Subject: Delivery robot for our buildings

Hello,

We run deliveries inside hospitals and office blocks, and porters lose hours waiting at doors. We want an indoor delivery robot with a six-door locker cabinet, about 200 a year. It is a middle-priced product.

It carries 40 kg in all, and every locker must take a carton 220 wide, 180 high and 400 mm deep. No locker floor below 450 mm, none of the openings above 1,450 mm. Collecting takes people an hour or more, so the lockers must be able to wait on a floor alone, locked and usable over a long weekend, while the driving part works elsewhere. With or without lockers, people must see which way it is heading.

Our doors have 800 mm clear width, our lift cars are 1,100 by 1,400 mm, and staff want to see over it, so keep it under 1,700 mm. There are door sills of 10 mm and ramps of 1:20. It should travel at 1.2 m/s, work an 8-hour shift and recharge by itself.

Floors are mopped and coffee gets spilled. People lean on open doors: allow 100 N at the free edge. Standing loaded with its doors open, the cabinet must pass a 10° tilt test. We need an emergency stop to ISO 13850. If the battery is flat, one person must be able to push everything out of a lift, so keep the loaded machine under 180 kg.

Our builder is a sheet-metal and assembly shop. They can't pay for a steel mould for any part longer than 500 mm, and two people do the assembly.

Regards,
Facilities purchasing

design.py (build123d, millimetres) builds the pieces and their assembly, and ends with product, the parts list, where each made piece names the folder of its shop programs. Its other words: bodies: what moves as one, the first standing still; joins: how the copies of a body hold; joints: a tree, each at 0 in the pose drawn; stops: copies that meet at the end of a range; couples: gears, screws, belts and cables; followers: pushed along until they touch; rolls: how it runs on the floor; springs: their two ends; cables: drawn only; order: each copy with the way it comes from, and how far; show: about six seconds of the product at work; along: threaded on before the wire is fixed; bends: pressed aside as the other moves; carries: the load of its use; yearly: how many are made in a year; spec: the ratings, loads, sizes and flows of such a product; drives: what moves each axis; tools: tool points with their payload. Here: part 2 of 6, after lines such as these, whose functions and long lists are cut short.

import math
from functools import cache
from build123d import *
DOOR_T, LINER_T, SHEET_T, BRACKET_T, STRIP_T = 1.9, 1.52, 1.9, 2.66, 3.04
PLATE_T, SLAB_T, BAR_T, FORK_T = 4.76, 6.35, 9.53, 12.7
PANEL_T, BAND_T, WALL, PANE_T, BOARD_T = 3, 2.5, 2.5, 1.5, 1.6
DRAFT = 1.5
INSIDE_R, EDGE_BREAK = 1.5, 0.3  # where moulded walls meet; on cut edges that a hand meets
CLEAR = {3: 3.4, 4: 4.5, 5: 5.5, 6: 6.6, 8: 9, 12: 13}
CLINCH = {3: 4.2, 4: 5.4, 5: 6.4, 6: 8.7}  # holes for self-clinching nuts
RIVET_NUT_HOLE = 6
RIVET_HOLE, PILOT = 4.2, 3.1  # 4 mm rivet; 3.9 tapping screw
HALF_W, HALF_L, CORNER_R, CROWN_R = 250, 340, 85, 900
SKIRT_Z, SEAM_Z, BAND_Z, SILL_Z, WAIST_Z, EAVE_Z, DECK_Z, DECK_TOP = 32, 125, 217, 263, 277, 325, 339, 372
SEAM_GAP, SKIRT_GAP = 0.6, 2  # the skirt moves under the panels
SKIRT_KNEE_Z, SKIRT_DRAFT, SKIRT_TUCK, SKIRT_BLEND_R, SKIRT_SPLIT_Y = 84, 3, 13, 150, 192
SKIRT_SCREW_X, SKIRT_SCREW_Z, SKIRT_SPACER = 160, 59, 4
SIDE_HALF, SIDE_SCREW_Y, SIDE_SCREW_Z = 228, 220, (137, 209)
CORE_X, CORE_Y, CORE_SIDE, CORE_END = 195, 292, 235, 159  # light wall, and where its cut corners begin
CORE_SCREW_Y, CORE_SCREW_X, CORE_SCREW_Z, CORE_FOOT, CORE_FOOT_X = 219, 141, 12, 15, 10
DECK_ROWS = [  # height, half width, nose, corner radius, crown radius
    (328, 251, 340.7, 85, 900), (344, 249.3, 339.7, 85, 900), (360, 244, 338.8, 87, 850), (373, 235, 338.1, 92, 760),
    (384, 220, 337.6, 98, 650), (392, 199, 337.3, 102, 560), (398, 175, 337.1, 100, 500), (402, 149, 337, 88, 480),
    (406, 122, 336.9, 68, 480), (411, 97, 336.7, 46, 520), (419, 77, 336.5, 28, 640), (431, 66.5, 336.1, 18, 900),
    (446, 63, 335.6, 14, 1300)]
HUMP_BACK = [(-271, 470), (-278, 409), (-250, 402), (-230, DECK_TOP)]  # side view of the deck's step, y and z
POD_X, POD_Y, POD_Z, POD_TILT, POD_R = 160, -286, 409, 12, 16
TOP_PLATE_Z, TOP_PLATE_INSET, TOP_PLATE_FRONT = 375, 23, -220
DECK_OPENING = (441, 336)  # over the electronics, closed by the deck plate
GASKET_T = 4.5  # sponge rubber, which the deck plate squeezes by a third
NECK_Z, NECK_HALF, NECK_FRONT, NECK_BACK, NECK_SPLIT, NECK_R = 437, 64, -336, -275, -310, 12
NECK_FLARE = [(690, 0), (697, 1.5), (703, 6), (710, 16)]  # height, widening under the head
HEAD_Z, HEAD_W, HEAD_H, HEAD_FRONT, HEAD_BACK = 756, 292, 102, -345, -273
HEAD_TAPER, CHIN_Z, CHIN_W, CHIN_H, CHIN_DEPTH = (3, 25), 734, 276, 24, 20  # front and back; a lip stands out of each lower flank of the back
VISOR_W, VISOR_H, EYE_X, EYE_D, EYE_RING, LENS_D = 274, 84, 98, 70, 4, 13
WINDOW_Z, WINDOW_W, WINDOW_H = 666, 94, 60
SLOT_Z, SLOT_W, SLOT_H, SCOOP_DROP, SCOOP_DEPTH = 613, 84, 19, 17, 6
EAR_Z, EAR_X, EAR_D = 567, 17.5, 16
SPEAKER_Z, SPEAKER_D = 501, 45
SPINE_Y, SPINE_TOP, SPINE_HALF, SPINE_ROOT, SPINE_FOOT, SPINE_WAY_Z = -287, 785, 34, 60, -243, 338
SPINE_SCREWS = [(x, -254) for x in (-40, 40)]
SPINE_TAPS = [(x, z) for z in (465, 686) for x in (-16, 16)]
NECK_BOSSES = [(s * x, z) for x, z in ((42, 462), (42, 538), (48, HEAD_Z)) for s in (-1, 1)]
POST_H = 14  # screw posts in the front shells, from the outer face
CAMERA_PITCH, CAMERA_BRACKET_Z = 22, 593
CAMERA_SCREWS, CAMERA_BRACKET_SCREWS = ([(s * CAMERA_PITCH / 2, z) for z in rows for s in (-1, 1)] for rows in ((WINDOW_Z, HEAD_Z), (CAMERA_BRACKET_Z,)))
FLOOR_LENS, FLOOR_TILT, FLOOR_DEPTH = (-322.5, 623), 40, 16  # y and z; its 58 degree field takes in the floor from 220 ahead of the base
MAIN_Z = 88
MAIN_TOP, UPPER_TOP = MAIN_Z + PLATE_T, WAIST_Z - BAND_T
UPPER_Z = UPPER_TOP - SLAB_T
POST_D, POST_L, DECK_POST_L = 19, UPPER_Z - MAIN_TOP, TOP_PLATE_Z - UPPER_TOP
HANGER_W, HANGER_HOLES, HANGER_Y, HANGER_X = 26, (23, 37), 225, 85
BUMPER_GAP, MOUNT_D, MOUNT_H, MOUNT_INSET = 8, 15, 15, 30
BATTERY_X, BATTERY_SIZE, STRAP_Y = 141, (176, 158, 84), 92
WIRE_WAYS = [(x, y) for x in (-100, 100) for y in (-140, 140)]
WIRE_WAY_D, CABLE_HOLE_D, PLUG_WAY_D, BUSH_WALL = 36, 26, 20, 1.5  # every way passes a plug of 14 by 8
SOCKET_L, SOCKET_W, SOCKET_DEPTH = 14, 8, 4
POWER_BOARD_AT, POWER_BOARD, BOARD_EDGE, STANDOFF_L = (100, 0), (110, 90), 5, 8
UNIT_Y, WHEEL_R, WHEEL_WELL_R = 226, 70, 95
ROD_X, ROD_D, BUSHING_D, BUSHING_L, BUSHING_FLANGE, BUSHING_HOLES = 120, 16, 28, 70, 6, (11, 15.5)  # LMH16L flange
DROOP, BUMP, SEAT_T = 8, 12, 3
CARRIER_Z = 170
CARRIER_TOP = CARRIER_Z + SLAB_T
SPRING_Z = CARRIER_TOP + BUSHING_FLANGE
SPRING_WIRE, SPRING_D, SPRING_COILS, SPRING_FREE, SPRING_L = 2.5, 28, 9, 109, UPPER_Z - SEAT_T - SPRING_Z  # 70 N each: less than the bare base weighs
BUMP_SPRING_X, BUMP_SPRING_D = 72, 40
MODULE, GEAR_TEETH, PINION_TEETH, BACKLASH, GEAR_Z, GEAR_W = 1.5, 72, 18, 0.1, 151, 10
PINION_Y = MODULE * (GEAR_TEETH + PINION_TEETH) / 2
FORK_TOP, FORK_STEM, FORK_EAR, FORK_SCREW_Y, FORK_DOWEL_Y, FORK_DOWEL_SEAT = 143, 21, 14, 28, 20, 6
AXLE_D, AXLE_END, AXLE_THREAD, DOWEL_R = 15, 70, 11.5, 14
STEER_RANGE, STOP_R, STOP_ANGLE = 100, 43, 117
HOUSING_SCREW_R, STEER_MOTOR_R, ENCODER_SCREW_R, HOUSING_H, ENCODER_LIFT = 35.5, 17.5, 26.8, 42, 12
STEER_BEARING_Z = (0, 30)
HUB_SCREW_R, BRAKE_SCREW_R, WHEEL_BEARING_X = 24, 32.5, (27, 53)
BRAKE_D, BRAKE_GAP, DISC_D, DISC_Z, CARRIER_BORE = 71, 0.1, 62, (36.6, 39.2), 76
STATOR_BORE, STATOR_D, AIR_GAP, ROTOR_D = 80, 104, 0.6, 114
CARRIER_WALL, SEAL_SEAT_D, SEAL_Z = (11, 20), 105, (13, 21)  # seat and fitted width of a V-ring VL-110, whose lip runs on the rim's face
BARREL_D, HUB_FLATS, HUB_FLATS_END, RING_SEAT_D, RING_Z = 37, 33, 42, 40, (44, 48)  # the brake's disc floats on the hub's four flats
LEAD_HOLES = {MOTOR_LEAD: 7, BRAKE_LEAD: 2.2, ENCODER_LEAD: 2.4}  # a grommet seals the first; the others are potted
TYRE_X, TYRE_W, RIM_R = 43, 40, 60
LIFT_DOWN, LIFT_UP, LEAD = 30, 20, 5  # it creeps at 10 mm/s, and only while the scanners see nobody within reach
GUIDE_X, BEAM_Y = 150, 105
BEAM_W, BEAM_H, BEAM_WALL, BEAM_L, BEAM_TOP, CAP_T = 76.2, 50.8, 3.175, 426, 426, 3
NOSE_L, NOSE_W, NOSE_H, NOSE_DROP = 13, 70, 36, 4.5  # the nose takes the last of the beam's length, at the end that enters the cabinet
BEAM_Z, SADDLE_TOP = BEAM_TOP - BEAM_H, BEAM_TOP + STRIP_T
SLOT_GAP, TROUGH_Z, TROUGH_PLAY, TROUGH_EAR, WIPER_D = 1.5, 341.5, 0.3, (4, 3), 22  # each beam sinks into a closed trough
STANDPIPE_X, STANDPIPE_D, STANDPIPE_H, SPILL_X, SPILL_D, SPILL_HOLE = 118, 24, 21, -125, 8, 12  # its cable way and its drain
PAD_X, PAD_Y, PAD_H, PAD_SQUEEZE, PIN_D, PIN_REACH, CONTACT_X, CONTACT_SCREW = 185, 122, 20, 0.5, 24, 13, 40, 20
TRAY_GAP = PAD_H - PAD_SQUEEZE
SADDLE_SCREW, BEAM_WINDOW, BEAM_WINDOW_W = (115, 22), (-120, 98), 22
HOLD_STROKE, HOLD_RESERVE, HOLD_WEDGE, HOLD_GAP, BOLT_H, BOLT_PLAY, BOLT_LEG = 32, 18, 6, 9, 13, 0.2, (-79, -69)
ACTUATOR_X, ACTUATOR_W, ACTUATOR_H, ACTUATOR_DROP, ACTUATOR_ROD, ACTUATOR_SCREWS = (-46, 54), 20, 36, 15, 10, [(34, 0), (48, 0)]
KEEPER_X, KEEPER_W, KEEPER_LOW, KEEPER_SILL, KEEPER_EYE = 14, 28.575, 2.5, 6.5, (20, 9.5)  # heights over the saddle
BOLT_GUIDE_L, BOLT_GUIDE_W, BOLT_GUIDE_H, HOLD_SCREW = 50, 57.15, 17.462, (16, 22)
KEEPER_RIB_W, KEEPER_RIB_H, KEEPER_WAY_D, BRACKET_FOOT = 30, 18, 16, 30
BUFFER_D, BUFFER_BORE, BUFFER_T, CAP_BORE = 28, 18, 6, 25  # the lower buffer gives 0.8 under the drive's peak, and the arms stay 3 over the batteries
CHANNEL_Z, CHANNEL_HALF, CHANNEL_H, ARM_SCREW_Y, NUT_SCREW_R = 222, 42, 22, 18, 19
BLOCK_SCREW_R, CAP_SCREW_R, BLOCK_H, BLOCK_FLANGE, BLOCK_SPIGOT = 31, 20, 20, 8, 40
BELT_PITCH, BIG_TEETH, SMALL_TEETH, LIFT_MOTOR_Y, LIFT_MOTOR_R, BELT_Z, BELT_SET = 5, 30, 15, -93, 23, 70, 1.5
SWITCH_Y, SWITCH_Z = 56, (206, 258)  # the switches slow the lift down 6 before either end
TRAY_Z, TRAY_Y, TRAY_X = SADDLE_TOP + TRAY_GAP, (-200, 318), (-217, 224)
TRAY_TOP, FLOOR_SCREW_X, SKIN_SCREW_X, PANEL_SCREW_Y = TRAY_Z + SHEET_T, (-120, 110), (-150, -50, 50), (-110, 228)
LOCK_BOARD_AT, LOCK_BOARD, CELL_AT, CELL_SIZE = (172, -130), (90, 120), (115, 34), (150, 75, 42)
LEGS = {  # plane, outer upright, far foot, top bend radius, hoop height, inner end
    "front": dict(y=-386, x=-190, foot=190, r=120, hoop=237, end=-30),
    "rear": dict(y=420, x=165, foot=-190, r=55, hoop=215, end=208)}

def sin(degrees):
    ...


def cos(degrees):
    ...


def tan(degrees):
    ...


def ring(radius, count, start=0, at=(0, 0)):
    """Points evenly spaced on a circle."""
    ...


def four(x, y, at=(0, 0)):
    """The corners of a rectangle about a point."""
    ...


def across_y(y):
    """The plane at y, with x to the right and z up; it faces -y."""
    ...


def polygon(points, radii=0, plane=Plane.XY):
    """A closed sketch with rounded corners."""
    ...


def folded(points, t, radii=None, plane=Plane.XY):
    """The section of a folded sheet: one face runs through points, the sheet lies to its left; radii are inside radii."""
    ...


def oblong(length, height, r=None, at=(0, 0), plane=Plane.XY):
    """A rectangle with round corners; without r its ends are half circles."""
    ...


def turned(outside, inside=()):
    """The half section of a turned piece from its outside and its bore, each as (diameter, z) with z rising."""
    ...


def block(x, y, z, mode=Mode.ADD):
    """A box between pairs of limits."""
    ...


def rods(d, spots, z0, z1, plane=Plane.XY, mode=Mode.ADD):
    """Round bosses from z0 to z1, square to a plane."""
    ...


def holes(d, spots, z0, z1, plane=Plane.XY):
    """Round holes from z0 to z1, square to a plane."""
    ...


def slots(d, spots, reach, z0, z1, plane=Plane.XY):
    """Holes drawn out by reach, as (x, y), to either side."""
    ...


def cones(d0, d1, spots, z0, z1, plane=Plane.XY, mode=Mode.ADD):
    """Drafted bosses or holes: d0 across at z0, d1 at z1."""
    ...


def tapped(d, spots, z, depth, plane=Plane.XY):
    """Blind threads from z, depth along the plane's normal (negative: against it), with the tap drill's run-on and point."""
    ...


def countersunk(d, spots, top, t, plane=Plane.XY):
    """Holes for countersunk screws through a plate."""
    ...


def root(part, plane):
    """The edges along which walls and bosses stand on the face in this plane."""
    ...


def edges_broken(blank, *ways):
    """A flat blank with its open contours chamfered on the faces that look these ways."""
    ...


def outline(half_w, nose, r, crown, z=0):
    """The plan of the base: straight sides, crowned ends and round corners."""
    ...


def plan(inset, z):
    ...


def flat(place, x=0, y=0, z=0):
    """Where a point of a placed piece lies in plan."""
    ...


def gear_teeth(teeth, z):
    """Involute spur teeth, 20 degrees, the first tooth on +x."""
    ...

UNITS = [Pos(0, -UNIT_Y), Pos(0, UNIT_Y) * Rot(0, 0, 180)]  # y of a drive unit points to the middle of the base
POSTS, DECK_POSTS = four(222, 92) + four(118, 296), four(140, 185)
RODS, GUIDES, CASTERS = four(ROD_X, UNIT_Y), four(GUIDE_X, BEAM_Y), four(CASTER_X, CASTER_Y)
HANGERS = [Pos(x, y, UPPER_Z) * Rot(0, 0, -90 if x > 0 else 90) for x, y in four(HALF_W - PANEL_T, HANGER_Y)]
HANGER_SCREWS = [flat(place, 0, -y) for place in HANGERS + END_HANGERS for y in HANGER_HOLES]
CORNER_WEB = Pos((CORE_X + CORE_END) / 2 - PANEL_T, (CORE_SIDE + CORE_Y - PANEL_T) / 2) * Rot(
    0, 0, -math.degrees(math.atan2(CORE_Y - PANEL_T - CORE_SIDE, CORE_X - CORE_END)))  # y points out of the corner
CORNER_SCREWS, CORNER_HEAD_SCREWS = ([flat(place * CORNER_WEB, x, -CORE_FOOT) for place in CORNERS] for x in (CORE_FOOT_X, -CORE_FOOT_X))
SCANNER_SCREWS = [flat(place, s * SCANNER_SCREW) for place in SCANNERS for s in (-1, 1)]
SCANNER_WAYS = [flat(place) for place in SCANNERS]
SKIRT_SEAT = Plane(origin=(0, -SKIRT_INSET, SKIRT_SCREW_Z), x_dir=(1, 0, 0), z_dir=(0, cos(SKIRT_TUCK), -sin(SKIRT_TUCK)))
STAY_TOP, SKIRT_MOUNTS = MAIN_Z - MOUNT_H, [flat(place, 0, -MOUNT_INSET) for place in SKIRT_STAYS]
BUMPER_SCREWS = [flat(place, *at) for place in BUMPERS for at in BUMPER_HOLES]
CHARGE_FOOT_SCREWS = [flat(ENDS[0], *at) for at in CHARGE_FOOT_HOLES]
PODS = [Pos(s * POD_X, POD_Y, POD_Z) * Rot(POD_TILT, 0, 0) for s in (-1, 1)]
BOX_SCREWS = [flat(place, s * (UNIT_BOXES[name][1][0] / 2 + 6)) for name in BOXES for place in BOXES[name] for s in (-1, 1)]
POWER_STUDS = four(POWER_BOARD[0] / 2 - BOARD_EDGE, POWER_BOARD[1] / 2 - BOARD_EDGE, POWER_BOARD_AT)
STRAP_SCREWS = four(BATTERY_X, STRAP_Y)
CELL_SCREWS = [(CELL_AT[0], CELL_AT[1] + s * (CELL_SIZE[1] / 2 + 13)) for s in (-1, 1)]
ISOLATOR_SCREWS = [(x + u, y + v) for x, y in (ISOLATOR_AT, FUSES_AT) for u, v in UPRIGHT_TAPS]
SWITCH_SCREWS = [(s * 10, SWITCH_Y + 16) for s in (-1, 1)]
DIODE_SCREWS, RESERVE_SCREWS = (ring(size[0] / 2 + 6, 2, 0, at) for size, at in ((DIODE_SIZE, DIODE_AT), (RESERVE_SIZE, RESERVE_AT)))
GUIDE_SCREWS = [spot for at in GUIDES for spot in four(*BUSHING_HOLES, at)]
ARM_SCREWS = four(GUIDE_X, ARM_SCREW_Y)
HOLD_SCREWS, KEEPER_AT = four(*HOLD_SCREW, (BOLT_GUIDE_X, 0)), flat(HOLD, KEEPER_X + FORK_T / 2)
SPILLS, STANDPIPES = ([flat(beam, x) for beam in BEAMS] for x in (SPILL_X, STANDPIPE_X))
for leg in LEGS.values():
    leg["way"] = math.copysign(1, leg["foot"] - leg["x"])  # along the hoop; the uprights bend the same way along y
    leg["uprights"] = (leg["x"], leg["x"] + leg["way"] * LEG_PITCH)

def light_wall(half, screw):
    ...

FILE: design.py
def make_side_diffuser():
    return light_wall(CORE_SIDE - 1, CORE_SCREW_Y)


def make_end_diffuser():
    return light_wall(CORE_END - PANEL_T - 2, CORE_SCREW_X)


@cache
def deck_ridge():
    """The deck's pillow and the flare of the neck as one long ridge, and the room under it."""
    ridge = Solid.make_loft([outline(*sizes, z).outer_wire() for z, *sizes in DECK_ROWS])
    skin = ridge.hollow(ridge.faces().filter_by(GeomType.PLANE), -PANEL_T)
    middle = Solid.make_loft([outline(w - 1.5, nose - 1.5, r - 1.5, crown, z - 1).outer_wire() for z, w, nose, r, crown in DECK_ROWS])
    room = (middle & Solid.make_box(600, 800, 108, Plane((-300, -400, DECK_Z - 5)))) - skin
    return ridge, room.solids()[0]


@cache
def deck_body(wall=0):
    """The ridge stepped down behind the neck, with its two sensor pods; with wall, the room under it."""
    step = polygon([*HUMP_BACK, (400, DECK_TOP), (400, HUMP_BACK[0][1])], [0, 16, 14, 10, 0, 0], Plane.YZ).faces()[0]
    step = Face(step.outer_wire().offset_2d(wall)) if wall else step
    body = (deck_ridge()[bool(wall)] - Solid.extrude(Pos(-300) * step, (600, 0, 0))).solids()[0]
    cut = [f for f in body.faces() if f.geom_type.name in ("PLANE", "CYLINDER", "EXTRUSION") and DECK_Z < f.center().Z <= NECK_Z]
    crease = [e for f in cut for e in f.edges() if e.geom_type != GeomType.LINE or abs(e.tangent_at(0).X) < 0.9]
    body = body.fillet(9 - wall, [e for e in crease if e.bounding_box().min.Z < NECK_Z + 3])
    drop = 20 - wall
    pod = polygon([(0, -wall), (POD_R - wall * tan(33), -wall), (POD_R - wall * tan(33) + drop * tan(24), -20), (0, -20)], [0, 4 - wall, 0, 0], Plane.XZ)
    return body.fuse(*(place * Solid.revolve(pod.faces()[0], 360, Axis.Z) for place in PODS)).solids()[0]


BEAM_SLOT = (BEAM_L + 2 * (CAP_T + SLOT_GAP + LINER_T), BEAM_W + 2 * (SLOT_GAP + LINER_T))


def make_deck_cover():
    with BuildPart() as part:
        add(deck_body())
        block((-300, 300), (-400, 400), (DECK_Z + 0.4, NECK_Z - SEAM_GAP), Mode.INTERSECT)
        add(deck_body(PANEL_T), mode=Mode.SUBTRACT)
        extrude(oblong(*DECK_OPENING, 10, plane=Plane.XY.offset(DECK_TOP - 6)), 12, mode=Mode.SUBTRACT)
        holes(14, DECK_POSTS, DECK_TOP - 6, DECK_TOP + 1)
        for pod in PODS:
            holes(10, [(0, 0)], -6, 1, Plane(pod))
    return part.part


def deck_top(z, t, inset, post_hole):
    extrude(plan(inset, z), t, dir=(0, 0, 1))
    block((-300, 300), (-400, TOP_PLATE_FRONT), (z, z + t), Mode.SUBTRACT)
    holes(post_hole, DECK_POSTS, z, z + t)


def make_deck_gasket():
    with BuildPart() as part:
        deck_top((DECK_TOP + TOP_PLATE_Z - GASKET_T) / 2, GASKET_T, TOP_PLATE_INSET + 1, 14)
        extrude(oblong(*DECK_OPENING, 10, plane=Plane.XY.offset(DECK_TOP - 6)), 12, mode=Mode.SUBTRACT)
    return part.part


def deck_plate_blank():
    (long, wide), plane = (size + TROUGH_PLAY for size in BEAM_SLOT), Plane.XY.offset(TOP_PLATE_Z)
    with BuildPart() as part:
        deck_top(TOP_PLATE_Z, PLATE_T, TOP_PLATE_INSET, CLEAR[6])
        for y in (-BEAM_Y, BEAM_Y):
            extrude(oblong(long, wide, 0, (0, y), plane), PLATE_T, mode=Mode.SUBTRACT)
            for s in (-1, 1):  # more room for the troughs' stiff, welded ends
                extrude(oblong(5, wide + 1, 0, (s * (long - 5) / 2, y), plane), PLATE_T, mode=Mode.SUBTRACT)
    return part.part


def make_deck_plate():
    return edges_broken(deck_plate_blank(), UP)


TROUGH_END, TROUGH_TOP = BEAM_SLOT[0] / 2 - LINER_T, BEAM_Z + LIFT_UP


def make_beam_trough():
    """It keeps spills from the electronics and drains them to the floor; its rim keeps fingers from under a raised beam"""
    y, floor = BEAM_SLOT[1] / 2, (TROUGH_Z, TROUGH_Z + LINER_T)
    with BuildPart() as part:
        extrude(folded([(-y, TROUGH_TOP), (-y, TROUGH_Z), (y, TROUGH_Z), (y, TROUGH_TOP)], LINER_T, plane=Plane.YZ), TROUGH_END, both=True)
        holes(WIPER_D, ring(GUIDE_X, 2), *floor)
        holes(STANDPIPE_D, [(STANDPIPE_X, 0)], *floor)
        holes(SPILL_HOLE, [(SPILL_X, 0)], *floor)
    return part.part


def make_trough_end():  # welded on all round; its ears lie on the deck plate
    y, deck, (reach, high) = BEAM_SLOT[1] / 2, TOP_PLATE_Z + PLATE_T, TROUGH_EAR
    half = [(y, TROUGH_Z), (y, deck), (y + reach, deck), (y + reach, deck + high), (y, deck + high), (y, TROUGH_TOP)]
    radii = [2 * LINER_T, 0, 0, 1, 0, 1]
    with BuildPart() as part:
        extrude(polygon([*half, *((-u, z) for u, z in half[::-1])], radii + radii[::-1], Plane.YZ.offset(TROUGH_END)), LINER_T)
    return part.part


# ================================================================ base: neck and head
@cache
def neck_body(way, wall=0):
    """Half of neck and head, from their seam to the front (way -1) or to the back (1); with wall, the room in it."""
    face, brow = ((NECK_FRONT, HEAD_FRONT), (NECK_BACK, HEAD_BACK))[way > 0]
    face, start, taper = face - way * wall, NECK_SPLIT - way * bool(wall), HEAD_TAPER[way > 0]

    def section(z, grow=0):
        wide = NECK_HALF + grow - wall
        narrow = wide - abs(face - start) * tan(DRAFT)
        return polygon([(-wide, start), (wide, start), (narrow, face), (-narrow, face)], [0, 0, NECK_R - wall, NECK_R - wall], Plane.XY.offset(z))

    with BuildPart() as part:
        seam = Plane(origin=(0, start, HEAD_Z), x_dir=(1, 0, 0), z_dir=(0, way, 0))
        extrude(oblong(HEAD_W - 2 * wall, HEAD_H - 2 * wall, plane=seam), abs(brow - start) - wall, taper=taper)
        fillet(part.faces().sort_by(Axis.Y)[-(way > 0)].edges(), (5, 12)[way > 0] - wall)
        extrude(section(NECK_FLARE[0][0]), NECK_Z - bool(wall) - NECK_FLARE[0][0])
        loft([section(z, grow) for z, grow in NECK_FLARE])
        extrude(section(*NECK_FLARE[-1]), (8, 24)[way > 0])
        if way > 0:
            chin = oblong(CHIN_W - 2 * wall, CHIN_H - 2 * wall, at=(0, CHIN_Z), plane=across_y(start))
            extrude(chin, wall - CHIN_DEPTH - bool(wall), taper=HEAD_TAPER[0])
        else:  # the crease under the head
            fillet(part.edges().sort_by_distance((0, face, HEAD_Z - HEAD_H / 2 + wall))[0], INSIDE_R + wall)
    return part.part


def scoop(wall=0):
    """The dished seat of the floor camera."""
    mouth = oblong(SLOT_W + 9 + wall, SLOT_H + SCOOP_DROP + 6 + 2 * wall, 13 + wall / 2, (0, SLOT_Z - SCOOP_DROP / 2), across_y(NECK_FRONT - 0.2 + wall * 0.8))
    floor = oblong(SLOT_W + 2 + 2 * wall, SLOT_H + 2 + 2 * wall, 10 + wall, (0, SLOT_Z), across_y(NECK_FRONT + SCOOP_DEPTH + wall))
    return Solid.make_loft([mouth.faces()[0].outer_wire(), floor.faces()[0].outer_wire()], True)


NECK_FACE, HEAD_FACE, NECK_SEAM = across_y(NECK_FRONT), across_y(HEAD_FRONT), across_y(NECK_SPLIT)
EYES = [(-EYE_X, HEAD_Z), (EYE_X, HEAD_Z)]


NECK_SEATS = [NECK_SPLIT - (HEAD_FRONT if z == HEAD_Z else NECK_FRONT) - POST_H for x, z in NECK_BOSSES]  # ahead of the seam


def screw_posts(spots, seats, plane):
    """Bosses for tapping screws, from their seats up to the inside of a shell."""
    for spot, z in zip(spots, seats):
        cones(7.4, 7.8, [spot], z, z + POST_H - 2, plane)
        cones(PILOT + 0.1, PILOT - 0.1, [spot], z, z + POST_H - WALL, plane, Mode.SUBTRACT)


def screw_wells(spots, seats, depths, plane):
    """Sunk seats for tapping screws, from the outside of a shell down to the posts of the other one."""
    for spot, z, depth in zip(spots, seats, depths):
        widening = 2 * (z + depth) * tan(0.8)
        cones(11.8, 11.8 + widening, [spot], z, 1.5 - depth, plane)
        cones(8.2, 8.2 + widening, [spot], z - WALL, -depth - 1, plane, Mode.SUBTRACT)
        holes(4.3, [spot], z - WALL, z, plane)


def make_neck_front():
    with BuildPart() as part:
        add(neck_body(-1))
        add(neck_body(-1, WALL), mode=Mode.SUBTRACT)
        add(scoop(WALL))
        fillet(root(part, NECK_FACE.offset(-WALL)), INSIDE_R)
        add(scoop(), mode=Mode.SUBTRACT)
        extrude(oblong(SLOT_W, SLOT_H, at=(0, SLOT_Z), plane=NECK_FACE), -10, mode=Mode.SUBTRACT)
        extrude(oblong(VISOR_W, VISOR_H, at=(0, HEAD_Z), plane=HEAD_FACE), -PANE_T, mode=Mode.SUBTRACT)
        holes(EYE_D - 2 * EYE_RING, EYES, -4, 0, HEAD_FACE)
        holes(LENS_D, [(0, HEAD_Z)], -4, 0, HEAD_FACE)
        extrude(oblong(WINDOW_W, WINDOW_H, 27, (0, WINDOW_Z), NECK_FACE), -PANE_T, mode=Mode.SUBTRACT)
        extrude(oblong(WINDOW_W - 8, WINDOW_H - 8, 23, (0, WINDOW_Z), NECK_FACE), -4, mode=Mode.SUBTRACT)
        holes(EAR_D, [(-EAR_X, EAR_Z), (EAR_X, EAR_Z)], -4, 0, NECK_FACE)
        holes(SPEAKER_D, [(0, SPEAKER_Z)], -PANE_T, 0, NECK_FACE)
        holes(SPEAKER_D - 7, [(0, SPEAKER_Z)], -4, 0, NECK_FACE)
        screw_posts(NECK_BOSSES, NECK_SEATS, NECK_SEAM)
    return part.part


def make_neck_back():
    with BuildPart() as part:
        add(neck_body(1))
        add(neck_body(1, WALL), mode=Mode.SUBTRACT)
        screw_wells(NECK_BOSSES, NECK_SEATS, [(HEAD_BACK if z == HEAD_Z else NECK_BACK) - NECK_SPLIT for x, z in NECK_BOSSES], NECK_SEAM)
        reach = NECK_BACK - SPINE_Y - SLAB_T
        cones(9.4, 8.8, SPINE_TAPS, 1, reach, across_y(NECK_BACK))
        cones(4.4, 4.6, SPINE_TAPS, 0, reach, across_y(NECK_BACK), Mode.SUBTRACT)
    return part.part


def make_visor():
    with BuildPart() as part:
        extrude(oblong(VISOR_W - 0.6, VISOR_H - 0.6), PANE_T)
        holes(EYE_D, [(-EYE_X, 0), (EYE_X, 0)], 0, PANE_T)
        holes(LENS_D, [(0, 0)], 0, PANE_T)
    return part.part


def make_eye_ring():
    with BuildPart() as part:
        rods(EYE_D - 0.4, [(0, 0)], 0, PANE_T)
        holes(EYE_D - 2 * EYE_RING, [(0, 0)], 0, PANE_T)
    return part.part


def make_camera_window():
    with BuildPart() as part:
        extrude(oblong(WINDOW_W - 0.6, WINDOW_H - 0.6, 26.7), PANE_T)
    return part.part


def make_floor_window():  # bonded behind the slot
    with BuildPart() as part:
        extrude(oblong(SLOT_W + 6, SLOT_H + 6), PANE_T)
    return part.part


FLOOR_VIEW = Pos(0, *FLOOR_LENS) * Rot(90 + FLOOR_TILT, 0, 0) * Pos(0, 0, -FLOOR_DEPTH)  # the floor camera's back; z is its line of sight


def make_camera_bracket():
    back, wall = Plane(FLOOR_VIEW), SPINE_Y - BRACKET_T
    top = back.origin + back.y_dir * 9
    knee = top.Z - (wall - top.Y) / tan(FLOOR_TILT)
    with BuildPart() as part:
        extrude(folded([(top.Y, top.Z), (wall, knee), (wall, CAMERA_BRACKET_Z - 8)], BRACKET_T, plane=Plane.YZ), 20, both=True)
        holes(CLEAR[4], ring(CAMERA_PITCH / 2, 2), -BRACKET_T, 0, back)
        holes(CLEAR[4], CAMERA_BRACKET_SCREWS, 0, BRACKET_T, across_y(SPINE_Y))
    return part.part


def make_speaker_grille():
    with BuildPart() as part:
        rods(SPEAKER_D - 0.6, [(0, 0)], 0, PANE_T)
        holes(1.6, [(0, 0), *(spot for k in (1, 2, 3, 4) for spot in ring(4.2 * k, 6 * k))], 0, PANE_T)
    return part.part


def make_neck_spine():
    face, edge = across_y(SPINE_Y), SPINE_ROOT + 1
    with BuildPart() as part:
        extrude(folded([(SPINE_Y, SPINE_TOP), (SPINE_Y, UPPER_TOP), (SPINE_FOOT, UPPER_TOP)], SLAB_T, [9], Plane.YZ), SPINE_ROOT, both=True)
        for s in (-1, 1):
            waist = [(s * edge, 390), (s * SPINE_HALF, 450), (s * SPINE_HALF, SPINE_TOP), (s * edge, SPINE_TOP)]
            extrude(polygon(waist, 0, face), -SLAB_T, mode=Mode.SUBTRACT)
        holes(4, SPINE_TAPS + CAMERA_BRACKET_SCREWS, -SLAB_T, 0, face)
        holes(CLEAR[4], CAMERA_SCREWS, -SLAB_T, 0, face)
        holes(CABLE_HOLE_D, [(0, SPINE_WAY_Z)], -SLAB_T, 0, face)
        holes(CLEAR[6], SPINE_SCREWS, UPPER_TOP, UPPER_TOP + SLAB_T)
    return part.part


# ================================================================ base: chassis
ORIGIN = [(0, 0)]
UNIT_AXES = [flat(unit) for unit in UNITS]
BLOCK_SCREWS, CAP_SCREWS = ring(BLOCK_SCREW_R, 4, 45), ring(CAP_SCREW_R, 4)
LIFT_MOTOR_SCREWS, NUT_SCREWS = ring(LIFT_MOTOR_R, 4, 45, (0, LIFT_MOTOR_Y)), ring(NUT_SCREW_R, 4, 45)


def main_plate_blank():
    z = MAIN_Z, MAIN_TOP
    with BuildPart() as part:
        extrude(plan(5 + BUMPER_GAP, MAIN_Z), PLATE_T, dir=(0, 0, 1))
        holes(2 * WHEEL_WELL_R, UNIT_AXES, *z)
        for x in (-BATTERY_X, BATTERY_X):  # windows under the batteries
            extrude(oblong(110, 110, 15, (x, 0), Plane.XY.offset(MAIN_Z)), PLATE_T, mode=Mode.SUBTRACT)
        holes(CLEAR[6], POSTS + RODS, *z)
        holes(CLEAR[12], CASTERS, *z)
        holes(BLOCK_SPIGOT + 0.6, ORIGIN, *z)  # wide, so that the ball screw finds its own place
        slots(30.3, [(0, LIFT_MOTOR_Y)], (0, BELT_SET), *z)  # the motor slides to tension the belt
        slots(4.8, LIFT_MOTOR_SCREWS, (0, BELT_SET), *z)
        holes(CLEAR[5], BLOCK_SCREWS, *z)
        holes(8, SCANNER_SCREWS + HANGER_SCREWS[2 * len(HANGERS):], *z)  # for the driver
        holes(SPILL_D + 1, SPILLS, *z)
        holes(5, CHARGE_FOOT_SCREWS, *z)
        holes(CLEAR[4], ISOLATOR_SCREWS, *z)
        holes(4, SKIRT_MOUNTS + STRAP_SCREWS + SWITCH_SCREWS + DIODE_SCREWS + RESERVE_SCREWS, *z)
        holes(3, BUMPER_SCREWS, *z)
    return part.part


def make_main_plate():
    return edges_broken(main_plate_blank(), UP, DOWN)


def make_upper_plate():
    z = UPPER_Z, UPPER_TOP
    with BuildPart() as part:
        extrude(plan(16, UPPER_Z), SLAB_T, dir=(0, 0, 1))
        block((-28, 28), (-HALF_L, -HALF_L + 28), z, Mode.SUBTRACT)  # room for the charge lamps
        countersunk(6, POSTS, UPPER_TOP, SLAB_T)
        holes(CLEAR[6], DECK_POSTS, *z)
        holes(7.5, RODS, *z)  # wide: the rods stand as their bushings hold them
        holes(12, ARM_SCREWS, *z)  # for the screws that are tightened once the lift's rods are in their bushings
        holes(BUSHING_D + 0.2, GUIDES, *z)
        holes(34, ORIGIN, *z)
        holes(WIRE_WAY_D, WIRE_WAYS, *z)
        holes(CABLE_HOLE_D, UNIT_AXES, *z)
        holes(PLUG_WAY_D, SCANNER_WAYS, *z)
        holes(SPILL_D + 1, SPILLS, *z)
        holes(CLEAR[3], SCANNER_SCREWS, *z)
        holes(CLINCH[6], SPINE_SCREWS, *z)
        holes(4, HANGER_SCREWS + GUIDE_SCREWS + BOX_SCREWS + CORNER_SCREWS, *z)
        holes(3, POWER_STUDS, *z)
    return part.part


POST = [(POST_D - 1, 0), (POST_D, 0.5), (POST_D, POST_L - 0.5), (POST_D - 1, POST_L)]
SHOULDER = DECK_TOP - PANEL_T - UPPER_TOP
DECK_POST = [(POST_D - 1, 0), (POST_D, 0.5), (POST_D, SHOULDER), (12, SHOULDER), (12, DECK_POST_L - 0.5), (11, DECK_POST_L)]
POST_THREAD = 14


def post(profile):
    with BuildPart() as part:
        revolve(turned(profile), Axis.Z)
        tapped(6, ORIGIN, 0, POST_THREAD)
        tapped(6, ORIGIN, profile[-1][1], -POST_THREAD)
    return part.part


def make_chassis_post():
    return post(POST)


def make_deck_post():
    return post(DECK_POST)


def make_panel_hanger():
    with BuildPart() as part:
        extrude(folded([(0, SEAM_Z + 2 - UPPER_Z), (0, 0), (-45, 0)], PLATE_T, [6], Plane.YZ), HANGER_W / 2, both=True)
        holes(CLEAR[4], [(0, -y) for y in HANGER_HOLES], -PLATE_T, 0)
        holes(3, [(s * (HANGER_Y - SIDE_SCREW_Y), z - UPPER_Z) for s in (-1, 1) for z in SIDE_SCREW_Z], 0, PLATE_T, Plane.XZ)
    return part.part


def make_skirt_stay():
    face = SKIRT_SEAT.offset(-PANEL_T - SKIRT_SPACER)
    at = lambda z: (face.origin.Y + (z - face.origin.Z) * tan(SKIRT_TUCK), z)
    with BuildPart() as part:
        extrude(folded([at(SKIRT_SCREW_Z - 8), at(STAY_TOP), (-MOUNT_INSET - 8, STAY_TOP)], BRACKET_T, plane=Plane.YZ), 15, both=True)
        holes(CLEAR[4], [(0, -MOUNT_INSET)], STAY_TOP - BRACKET_T, STAY_TOP)
        holes(CLINCH[4], ORIGIN, -BRACKET_T, 0, face)
    return part.part


def make_waist_corner():
    half, x, y = (EAVE_Z - WAIST_Z) / 2, CORE_X - PANEL_T, CORE_Y - PANEL_T
    with BuildPart() as part:
        wings = [(x, CORE_SCREW_Y - 9), (x, CORE_SIDE), (CORE_END - PANEL_T, y), (CORE_SCREW_X - 9, y)]
        extrude(folded(wings, SHEET_T), half - 5, both=True)
        feet = [(-CORE_FOOT - 8, -half), (0, -half), (0, half), (-CORE_FOOT - 8, half)]
        extrude(CORNER_WEB * folded(feet, SHEET_T, plane=Plane.YZ), 24, both=True)
        holes(CLEAR[4], [(CORE_FOOT_X, -CORE_FOOT)], -half, half, Plane(CORNER_WEB))
        holes(CLINCH[4], [(-CORE_FOOT_X, -CORE_FOOT)], -half, half, Plane(CORNER_WEB))
        holes(CLINCH[3], [(CORE_SCREW_Y, s * CORE_SCREW_Z) for s in (-1, 1)], x - SHEET_T, x, Plane.YZ)
        holes(CLINCH[3], [(CORE_SCREW_X, s * CORE_SCREW_Z) for s in (-1, 1)], 0, SHEET_T, across_y(y))
    return part.part


def strap(half, across, height, screw):
    """A hat-shaped strap along y over a battery, with a tab folded down on either side."""
    with BuildPart() as part:
        hat = [(-screw - 8, 0), (-half, 0), (-half, height), (half, height), (half, 0), (screw + 8, 0)]
        extrude(folded(hat, LINER_T, plane=Plane.YZ), 20, both=True)
        tabs = [(-across, height - 20), (-across, height), (across, height), (across, height - 20)]
        extrude(folded(tabs, LINER_T, plane=Plane.XZ), 20, both=True)
        holes(CLEAR[4], [(0, -screw), (0, screw)], 0, LINER_T)
    return part.part


def make_battery_strap():
    return strap(BATTERY_SIZE[1] / 2 + 0.5, BATTERY_SIZE[0] / 2 + 0.3, BATTERY_SIZE[2], STRAP_Y)


def make_cell_strap():
    return strap(CELL_SIZE[1] / 2 + 0.5, CELL_SIZE[0] / 2 + 0.3, CELL_SIZE[2], CELL_SCREWS[1][1] - CELL_AT[1])


def board(size):
    with BuildPart() as part:
        extrude(oblong(*size, 0), BOARD_T)
        holes(3.2, four(size[0] / 2 - BOARD_EDGE, size[1] / 2 - BOARD_EDGE), 0, BOARD_T)
    return part.part


def make_power_board():
    return board(POWER_BOARD)


def make_lock_board():
    return board(LOCK_BOARD)


# ================================================================ base: drive units
HOUSING_SCREWS, STEER_MOTOR_SCREWS = ring(HOUSING_SCREW_R, 4, 0), ring(STEER_MOTOR_R, 4, 45, (0, PINION_Y))
STOP_SCREWS = [(s * STOP_R * sin(STOP_ANGLE), -STOP_R * cos(STOP_ANGLE)) for s in (-1, 1)]
BUSHING_SCREWS = four(*BUSHING_HOLES, (-ROD_X, 0)) + four(*BUSHING_HOLES, (ROD_X, 0))
FORK_SCREWS, FORK_DOWELS, BUMP_SPRINGS = ring(FORK_SCREW_Y, 2, 90), ring(FORK_DOWEL_Y, 2, 90), ring(BUMP_SPRING_X, 2)

ENCODER_SCREWS, HUB_SCREWS, BRAKE_SCREWS = ring(ENCODER_SCREW_R, 2, 45), ring(HUB_SCREW_R, 4, 45), ring(BRAKE_SCREW_R, 3)


def make_carrier_plate():
    z, tip = (CARRIER_Z, CARRIER_TOP), ROD_X + 22
    half = [(45, -46), (tip, -28), (tip, 28), (58, 36), (26, PINION_Y + 25)]
    with BuildPart() as part:
        extrude(polygon([*half, *((-x, y) for x, y in half[::-1])], 8, Plane.XY.offset(CARRIER_Z)), SLAB_T)
        holes(56.3, ORIGIN, *z)
        holes(BUSHING_D + 0.2, [(-ROD_X, 0), (ROD_X, 0)], *z)
        holes(25.2, [(0, PINION_Y)], *z)
        holes(CLEAR[4], STEER_MOTOR_SCREWS, *z)
        holes(6, STOP_SCREWS + BUMP_SPRINGS, *z)
        holes(5, HOUSING_SCREWS, *z)
        holes(4, BUSHING_SCREWS, *z)
    return part.part


# Turned pieces: outside and bore, each as (diameter, z).
HOUSING = ([(55, 0), (56, 0.5), (56, SLAB_T), (82, SLAB_T), (82, SLAB_T + 6), (60, SLAB_T + 6), (60, HOUSING_H - 0.5), (59, HOUSING_H)],
           [(48, 0), (46.98, 0.5), (46.98, 12), (42, 12), (42, 30), (46.98, 30), (46.98, HOUSING_H - 0.5), (48, HOUSING_H)])  # two 6005 seats, N7
SPINDLE_NUT_Z, ENCODER_Z = CARRIER_Z + STEER_BEARING_Z[1] + 12, CARRIER_Z + HOUSING_H + ENCODER_LIFT
SPINDLE = ([(68, FORK_TOP), (69, FORK_TOP + 0.5), (69, GEAR_Z), (32, GEAR_Z), (32, CARRIER_Z - 0.5), (31, CARRIER_Z), (25, CARRIER_Z),
            (25, ENCODER_Z), (20, ENCODER_Z), (20, 240.5), (19, 241)], [(16, FORK_TOP), (14, FORK_TOP + 1), (14, 240), (16, 241)])
GEAR_BLANK = ([(MODULE * (GEAR_TEETH + 2), GEAR_Z), (MODULE * (GEAR_TEETH + 2), GEAR_Z + GEAR_W)],
              [(33, GEAR_Z), (32.05, GEAR_Z + 0.5), (32.05, GEAR_Z + GEAR_W)])
PINION_HUB_Z, SET_SCREW_Z = GEAR_Z + GEAR_W + 1, GEAR_Z + GEAR_W + 5
PINION_BLANK = ([(MODULE * (PINION_TEETH + 2), GEAR_Z - 1), (MODULE * (PINION_TEETH + 2), PINION_HUB_Z), (20, PINION_HUB_Z), (20, CARRIER_Z - 0.5)],
                [(8, GEAR_Z - 1), (8, CARRIER_Z - 0.5)])
SPRING_GUIDE = ([(20, SPRING_Z + BUMP), (22, SPRING_Z + BUMP + 2), (22, UPPER_Z - SEAT_T), (31, UPPER_Z - SEAT_T), (31, UPPER_Z)],
                [(16.5, SPRING_Z + BUMP), (16.5, UPPER_Z)])
AXLE = [(AXLE_D - 2, -AXLE_END), (AXLE_D, 1 - AXLE_END), (AXLE_D, AXLE_END - 1), (AXLE_D - 2, AXLE_END)]  # M15 x 1 at both ends
STATOR_CARRIER = ([(40, FORK_T / 2), (40, CARRIER_WALL[0]), (SEAL_SEAT_D + 5, CARRIER_WALL[0]), (SEAL_SEAT_D + 5, SEAL_Z[0]), (SEAL_SEAT_D, SEAL_Z[0]),
                   (SEAL_SEAT_D, CARRIER_WALL[1] - 0.5), (SEAL_SEAT_D - 1, CARRIER_WALL[1]), (STATOR_BORE + 4, CARRIER_WALL[1]), (STATOR_BORE + 4, 25),
                   (STATOR_BORE, 25), (STATOR_BORE, 49), (STATOR_BORE - 1, 49.5)],
                  [(16, FORK_T / 2), (15.05, FORK_T / 2 + 0.5), (15.05, CARRIER_WALL[1]), (CARRIER_BORE, CARRIER_WALL[1]), (CARRIER_BORE, 49.5)])
HUB = ([(BARREL_D - 2, 27), (BARREL_D, 28), (BARREL_D, 43), (RING_SEAT_D - 1, 43), (RING_SEAT_D, 43.5), (RING_SEAT_D, RING_Z[1]),
        (RING_SEAT_D + 3, RING_Z[1]), (RING_SEAT_D + 3, 51), (60, 51), (60, 57), (35, 57), (35, 59.5), (34, 60)],
       [(29, 27), (27.98, 27.5), (27.98, 34), (25, 34), (25, 53), (27.98, 53), (27.98, 59.5), (29, 60)])  # two 6902 seats, N7
RIM = ([(2 * RIM_R - 1, SEAL_Z[1]), (2 * RIM_R, SEAL_Z[1] + 0.5), (2 * RIM_R, 60), (2 * RIM_R - 2, 61)],
       [(ROTOR_D + 1, SEAL_Z[1]), (ROTOR_D, SEAL_Z[1] + 0.5), (ROTOR_D, 47), (ROTOR_D - 4, 47), (ROTOR_D - 4, 57), (36, 57), (35.05, 57.5), (35.05, 61)])
DOWEL_SEAT = 16
SPACERS = {"steering": (25.2, 31, 18), "hub": (15.2, 19, 19), "stator": (15.2, 19, 7)}  # bore, outside, length


def lathe_piece(profiles):
    with BuildPart() as part:
        revolve(turned(*profiles), Axis.Z)
    return part.part


def spacer_profiles(name):
    bore, d, length = SPACERS[name]
    return [(d, 0), (d, length)], [(bore, 0), (bore, length)]


def make_steering_spacer():
    return lathe_piece(spacer_profiles("steering"))


def make_hub_spacer():
    return lathe_piece(spacer_profiles("hub"))


def make_stator_spacer():
    return lathe_piece(spacer_profiles("stator"))


def make_spring_guide():
    return lathe_piece(SPRING_GUIDE)


def make_suspension_spring():
    with BuildPart() as part:
        rods(SPRING_D, ORIGIN, 0, SPRING_L)
        holes(SPRING_D - 2 * SPRING_WIRE, ORIGIN, 0, SPRING_L)
    return part.part


def make_steering_housing():
    with BuildPart() as part:
        revolve(turned(*HOUSING), Axis.Z)
        holes(CLEAR[5], HOUSING_SCREWS, SLAB_T, SLAB_T + 6)
        tapped(3, ENCODER_SCREWS, HOUSING_H, -7)
    return part.part


def make_steering_spindle():
    with BuildPart() as part:
        revolve(turned(*SPINDLE), Axis.Z)
        holes(CLEAR[6], FORK_SCREWS, FORK_TOP, GEAR_Z)
        holes(4, FORK_DOWELS, FORK_TOP, GEAR_Z)
    return part.part


def make_steering_gear():
    with BuildPart() as part:
        revolve(turned(*GEAR_BLANK), Axis.Z)
        extrude(gear_teeth(GEAR_TEETH, GEAR_Z), GEAR_W, dir=(0, 0, 1), mode=Mode.INTERSECT)
        holes(6, [*FORK_SCREWS, (0, -STOP_R)], GEAR_Z, GEAR_Z + GEAR_W)
        holes(4.03, FORK_DOWELS, GEAR_Z, GEAR_Z + GEAR_W)
    return part.part


def make_steering_pinion():
    with BuildPart() as part:
        revolve(turned(*PINION_BLANK), Axis.Z)
        extrude(gear_teeth(PINION_TEETH, GEAR_Z - 1), 25, dir=(0, 0, 1), mode=Mode.INTERSECT)
        holes(4, [(0, SET_SCREW_Z)], 0, 11, Plane.YZ)
    return part.part


def fork_blank(top):
    ear, under_ear = FORK_SCREW_Y + 8, FORK_TOP - FORK_EAR
    half = [(FORK_STEM, 42), (FORK_STEM, under_ear), (ear, under_ear), (ear, top), (10, top), (10, 88)]
    radii = [14, 1.5, 0, 0, 0, 8]
    with BuildPart() as part:
        extrude(polygon([*half, *((-y, z) for y, z in half[::-1])], radii + radii[::-1], Plane.YZ), FORK_T / 2, both=True)
        holes(AXLE_D + 0.03, [(0, WHEEL_R)], -FORK_T, FORK_T, Plane.YZ)
        holes(5, [(0, WHEEL_R - DOWEL_R)], -FORK_T, FORK_T, Plane.YZ)
    return part.part


def make_wheel_fork():
    """Its top is milled square and dowelled to the spindle. With two screws out, it drops through the main plate with both wheels."""
    floor = FORK_TOP - FORK_DOWEL_SEAT - 2
    with BuildPart() as part:
        add(fork_blank(FORK_TOP))
        holes(CLEAR[6], FORK_SCREWS, FORK_TOP - FORK_EAR, FORK_TOP)
        holes(4.03, FORK_DOWELS, floor, FORK_TOP)
        cones(3.9, 0, FORK_DOWELS, floor, floor - 1.95 / tan(59), mode=Mode.SUBTRACT)
    return part.part


def make_wheel_axle():
    return lathe_piece((AXLE,))


def make_stator_carrier():
    with BuildPart() as part:
        revolve(turned(*STATOR_CARRIER), Axis.Z)
        holes(5.1, [(DOWEL_R, 0)], 0, DOWEL_SEAT)  # blind, so that the dowel stays in
        cones(5.1, 0, [(DOWEL_R, 0)], DOWEL_SEAT, DOWEL_SEAT + 2.55 / tan(59), mode=Mode.SUBTRACT)
        holes(CLEAR[3], BRAKE_SCREWS, *CARRIER_WALL)
        for at, d in LEAD_HOLES.items():
            holes(d, [at], *CARRIER_WALL)
    return part.part


def make_wheel_hub():
    with BuildPart() as part:
        revolve(turned(*HUB), Axis.Z)
        with Locations(Pos(0, 0, HUB_FLATS_END)), PolarLocations(HUB_FLATS / 2, 4):
            Box(5, BARREL_D, 20, align=(Align.MIN, Align.CENTER, Align.MAX), mode=Mode.SUBTRACT)
        holes(4, HUB_SCREWS, 51, 57)
    return part.part


def make_wheel_rim():
    with BuildPart() as part:
        revolve(turned(*RIM), Axis.Z)
        holes(CLEAR[4], HUB_SCREWS, 57, 61)
    return part.part


def make_tyre():
    half = TYRE_W / 2 - 2
    with BuildPart() as part:
        revolve(polygon([(RIM_R, -half), (WHEEL_R, -half + 1), (WHEEL_R, half - 1), (RIM_R, half)], [0, 9, 9, 0], Plane.XZ), Axis.Z)
    return part.part


# ================================================================ base: lift
LIFT_BLOCK = ([(BLOCK_SPIGOT - 1, -3), (BLOCK_SPIGOT, -2.5), (BLOCK_SPIGOT, 0), (73, 0), (73, BLOCK_FLANGE), (50, BLOCK_FLANGE), (50, BLOCK_H - 0.5), (49, BLOCK_H)],
              [(27, -3), (27, 0), (32, 0), (32, BLOCK_H - 0.5), (33, BLOCK_H)])  # two 7201 seats, H7
PIN = [(PIN_D - 1, 0), (PIN_D, 0.5), (PIN_D, TRAY_GAP + 4), (6, TRAY_GAP + PIN_REACH)]  # its cone draws the cabinet in from 9 off centre
CAP_TOP = MAIN_TOP + BLOCK_H + STRIP_T
LIFT_STOP_L = CHANNEL_Z - 10 - LIFT_DOWN - BUFFER_T - CAP_TOP
LIFT_STOP = ([(CAP_BORE - 1, -2.5), (CAP_BORE - 0.2, -2.1), (CAP_BORE - 0.2, 0), (31, 0), (31, 6), (BUFFER_D, 6), (BUFFER_D, LIFT_STOP_L)],
             [(BUFFER_BORE, -2.5), (BUFFER_BORE, LIFT_STOP_L)])


def make_lift_block():
    with BuildPart() as part:
        revolve(turned(*LIFT_BLOCK), Axis.Z)
        holes(5, BLOCK_SCREWS, 0, BLOCK_FLANGE)
        tapped(4, CAP_SCREWS, BLOCK_H, -9)
    return part.part


def make_bearing_cap():
    with BuildPart() as part:
        rods(52, ORIGIN, 0, STRIP_T)
        holes(CAP_BORE, ORIGIN, 0, STRIP_T)
        holes(CLEAR[4], CAP_SCREWS, 0, STRIP_T)
    return part.part


def make_lift_stop():
    return lathe_piece(LIFT_STOP)


def make_lift_channel():
    z, top = (CHANNEL_Z, CHANNEL_Z + PLATE_T), CHANNEL_Z + CHANNEL_H
    with BuildPart() as part:
        section = [(-CHANNEL_HALF, top), (-CHANNEL_HALF, CHANNEL_Z), (CHANNEL_HALF, CHANNEL_Z), (CHANNEL_HALF, top)]
        extrude(folded(section, PLATE_T, [5, 5], Plane.YZ), GUIDE_X + 16, both=True)
        holes(28.3, ORIGIN, *z)
        holes(5, NUT_SCREWS, *z)
        holes(CLEAR[6], ARM_SCREWS, *z)
    return part.part


def make_lift_arm():
    with BuildPart() as part:
        extrude(oblong(32, 2 * BEAM_Y + 32, 10), BAR_T)
        holes(6, [(0, -ARM_SCREW_Y), (0, ARM_SCREW_Y)], 0, BAR_T)
        holes(CLEAR[8], [(0, -BEAM_Y), (0, BEAM_Y)], 0, BAR_T)
    return part.part


def make_switch_bracket():
    with BuildPart() as part:
        extrude(folded([(SWITCH_Y, SWITCH_Z[1] + 9), (SWITCH_Y, MAIN_TOP), (SWITCH_Y + 25, MAIN_TOP)], BRACKET_T, plane=Plane.YZ), 18, both=True)
        holes(8, [(0, z) for z in SWITCH_Z], -BRACKET_T, 0, across_y(SWITCH_Y))  # M8 x 1
        holes(CLEAR[4], SWITCH_SCREWS, MAIN_TOP, MAIN_TOP + BRACKET_T)
    return part.part


def make_lift_beam():
    floor, roof = (BEAM_Z, BEAM_Z + BEAM_WALL), (BEAM_TOP - BEAM_WALL, BEAM_TOP)
    with BuildPart() as part:
        block((NOSE_L - BEAM_L / 2, BEAM_L / 2), (-BEAM_W / 2, BEAM_W / 2), (BEAM_Z, BEAM_TOP))
        block((-BEAM_L, BEAM_L), (BEAM_WALL - BEAM_W / 2, BEAM_W / 2 - BEAM_WALL), (floor[1], roof[0]), Mode.SUBTRACT)
        holes(CLEAR[8], [(-GUIDE_X, 0), (GUIDE_X, 0)], *floor)
        holes(PIN_D + 3, [(-GUIDE_X, 0), (GUIDE_X, 0)], *roof)  # for the screws under them and the cabinet's pin
        holes(RIVET_NUT_HOLE, four(*SADDLE_SCREW) + HOLD_SCREWS, *roof)
        window = oblong(BEAM_WINDOW[1] - BEAM_WINDOW[0], BEAM_WINDOW_W, 5.6, (sum(BEAM_WINDOW) / 2, 0), Plane.XY.offset(BEAM_TOP))
        extrude(window, -BEAM_WALL, mode=Mode.SUBTRACT)  # for the actuator and the plugs
        holes(STANDPIPE_D + 4, [(STANDPIPE_X, 0)], *floor)
        holes(SPILL_D, [(SPILL_X, 0)], *floor)
    return part.part


def beam_plug():
    """The skirt by which a cap or nose sits in its beam"""
    inner = BEAM_W - 2 * BEAM_WALL - 0.3, BEAM_H - 2 * BEAM_WALL - 0.3
    extrude(oblong(*inner, 3), -8, taper=0.6)
    extrude(oblong(inner[0] - 3.4, inner[1] - 3.4, 1.5, plane=Plane.XY.offset(-8)), 8, taper=1, mode=Mode.SUBTRACT)


def make_beam_cap():
    edge = BEAM_W / 2
    with BuildPart() as part:
        extrude(oblong(BEAM_W, BEAM_H, 3), CAP_T, taper=2)
        bevelled = [(-edge, 0), (edge, 0), (edge, 1), (edge - 7, CAP_T), (7 - edge, CAP_T), (-edge, 1)]
        extrude(polygon(bevelled, 0, Plane.XZ), BEAM_H, both=True, mode=Mode.INTERSECT)
        beam_plug()
    return part.part


def nose_body(wall=0):
    with BuildPart() as part:
        extrude(oblong(NOSE_W - 2 * wall, NOSE_H - 2 * wall, 9 - wall, (0, -NOSE_DROP)), NOSE_L + CAP_T - wall, taper=4)
        fillet(part.faces().sort_by(Axis.Z)[-1].edges(), 5 - wall)
    return part.part


def make_beam_nose():
    with BuildPart() as part:
        extrude(oblong(BEAM_W, BEAM_H, 3), CAP_T, taper=2)
        add(nose_body())
        fillet(root(part, Plane.XY.offset(CAP_T)), INSIDE_R)
        beam_plug()
        add(nose_body(WALL), mode=Mode.SUBTRACT)
    return part.part


def saddle():
    extrude(oblong(BEAM_L - 2 * NOSE_L, BEAM_W - 12, 5), STRIP_T)
    holes(PIN_D + 1, [(-GUIDE_X, 0)], 0, STRIP_T)  # socket of a locating pin
    holes(CLEAR[5], four(*SADDLE_SCREW), 0, STRIP_T)  # wide, to set the socket by a gauge
    holes(8, [(GUIDE_X, 0)], 0, STRIP_T)


def make_saddle_strip():
    with BuildPart() as part:
        saddle()
        extrude(oblong(SOCKET_L + 4, SOCKET_W + 3, 2, (-CONTACT_X, 0)), STRIP_T, mode=Mode.SUBTRACT)
        holes(3, ring(CONTACT_SCREW, 2, 0, (-CONTACT_X, 0)), 0, STRIP_T)
    return part.part


def make_latch_saddle():
    x0, x1 = BOLT_LEG[0] - HOLD_STROKE - 1.5, BOLT_LEG[1] + HOLD_RESERVE + 1.5
    with BuildPart() as part:
        saddle()
        extrude(oblong(x1 - x0, FORK_T + 1, 1, ((x0 + x1) / 2, 0)), STRIP_T, mode=Mode.SUBTRACT)  # for the bolt's leg
        holes(CLEAR[5], HOLD_SCREWS, 0, STRIP_T)
        holes(CLEAR[4], ACTUATOR_SCREWS, 0, STRIP_T)
    return part.part


BOLT_HEEL, BOLT_TIP = KEEPER_X - HOLD_RESERVE - 2, KEEPER_X - HOLD_GAP + HOLD_STROKE


def bolt_blank(stock=0):
    """The bolt as it stands locked, z = 0 on the saddle; stock is left under its wedge."""
    wedge = lambda x: (x, KEEPER_SILL + (x - KEEPER_X) * tan(HOLD_WEDGE) - stock)
    (tail, leg), foot = BOLT_LEG, -ACTUATOR_DROP - 6
    shape = [(tail, foot), (leg, foot), (leg, 0), (BOLT_HEEL + wedge(BOLT_HEEL)[1] * tan(HOLD_WEDGE), 0), wedge(BOLT_HEEL), wedge(BOLT_TIP),
             (BOLT_TIP, BOLT_H - 1.5), (BOLT_TIP - 4, BOLT_H), (tail, BOLT_H)]
    with BuildPart() as part:
        extrude(polygon(shape, [2, 2, 1, 0, 0, 0, 0, 0, 3], Plane.XZ), FORK_T / 2, both=True)
    return part.part


def make_cabinet_latch_bolt():
    with BuildPart() as part:
        add(bolt_blank())
        holes(CLEAR[5], [(0, -ACTUATOR_DROP)], *BOLT_LEG, Plane.YZ)
    return part.part


def make_bolt_guide():
    half = FORK_T / 2 + BOLT_PLAY
    with BuildPart() as part:
        extrude(oblong(BOLT_GUIDE_L, BOLT_GUIDE_W, 0), BOLT_GUIDE_H)
        block((-BOLT_GUIDE_L, BOLT_GUIDE_L), (-half, half), (0, BOLT_H + BOLT_PLAY), Mode.SUBTRACT)
        countersunk(4, four(*HOLD_SCREW), BOLT_GUIDE_H, BOLT_GUIDE_H)
    return part.part


def make_locating_pin():
    with BuildPart() as part:
        revolve(turned(PIN), Axis.Z)
        tapped(8, ORIGIN, 0, 14)
    return part.part


KEEPER_TOP = TRAY_GAP + SHEET_T + KEEPER_RIB_H - STRIP_T


def make_cabinet_keeper():
    """An eye that hangs through the tray on one screw. That is reached through the locker floor, and frees the cabinet if the latch is dead"""
    with BuildPart() as part:
        block((-FORK_T / 2, FORK_T / 2), (-KEEPER_W / 2, KEEPER_W / 2), (KEEPER_LOW, KEEPER_TOP))
        extrude(oblong(*KEEPER_EYE, 3.2, (0, KEEPER_SILL + KEEPER_EYE[1] / 2), Plane.YZ), FORK_T, both=True, mode=Mode.SUBTRACT)
        tapped(6, ORIGIN, KEEPER_TOP, -11)
    return part.part


def make_keeper_rib():  # a channel from the tray's end wall onto the foot of the front leg bracket
    half, top, bracket = KEEPER_RIB_W / 2, TRAY_TOP + KEEPER_RIB_H, LEGS["front"]["end"] + BEAM_Y
    with BuildPart() as part:
        along_y([(half, TRAY_TOP), (half, top), (-half, top), (-half, TRAY_TOP)], STRIP_T, TRAY_Y[0] + BEAM_Y + 4, bracket - 3)
        block((-half, half), (bracket - BRACKET_FOOT - 1, bracket), (TRAY_TOP, TRAY_TOP + BRACKET_T), Mode.SUBTRACT)
        holes(CLEAR[6], ORIGIN, top - STRIP_T, top)
    return part.part
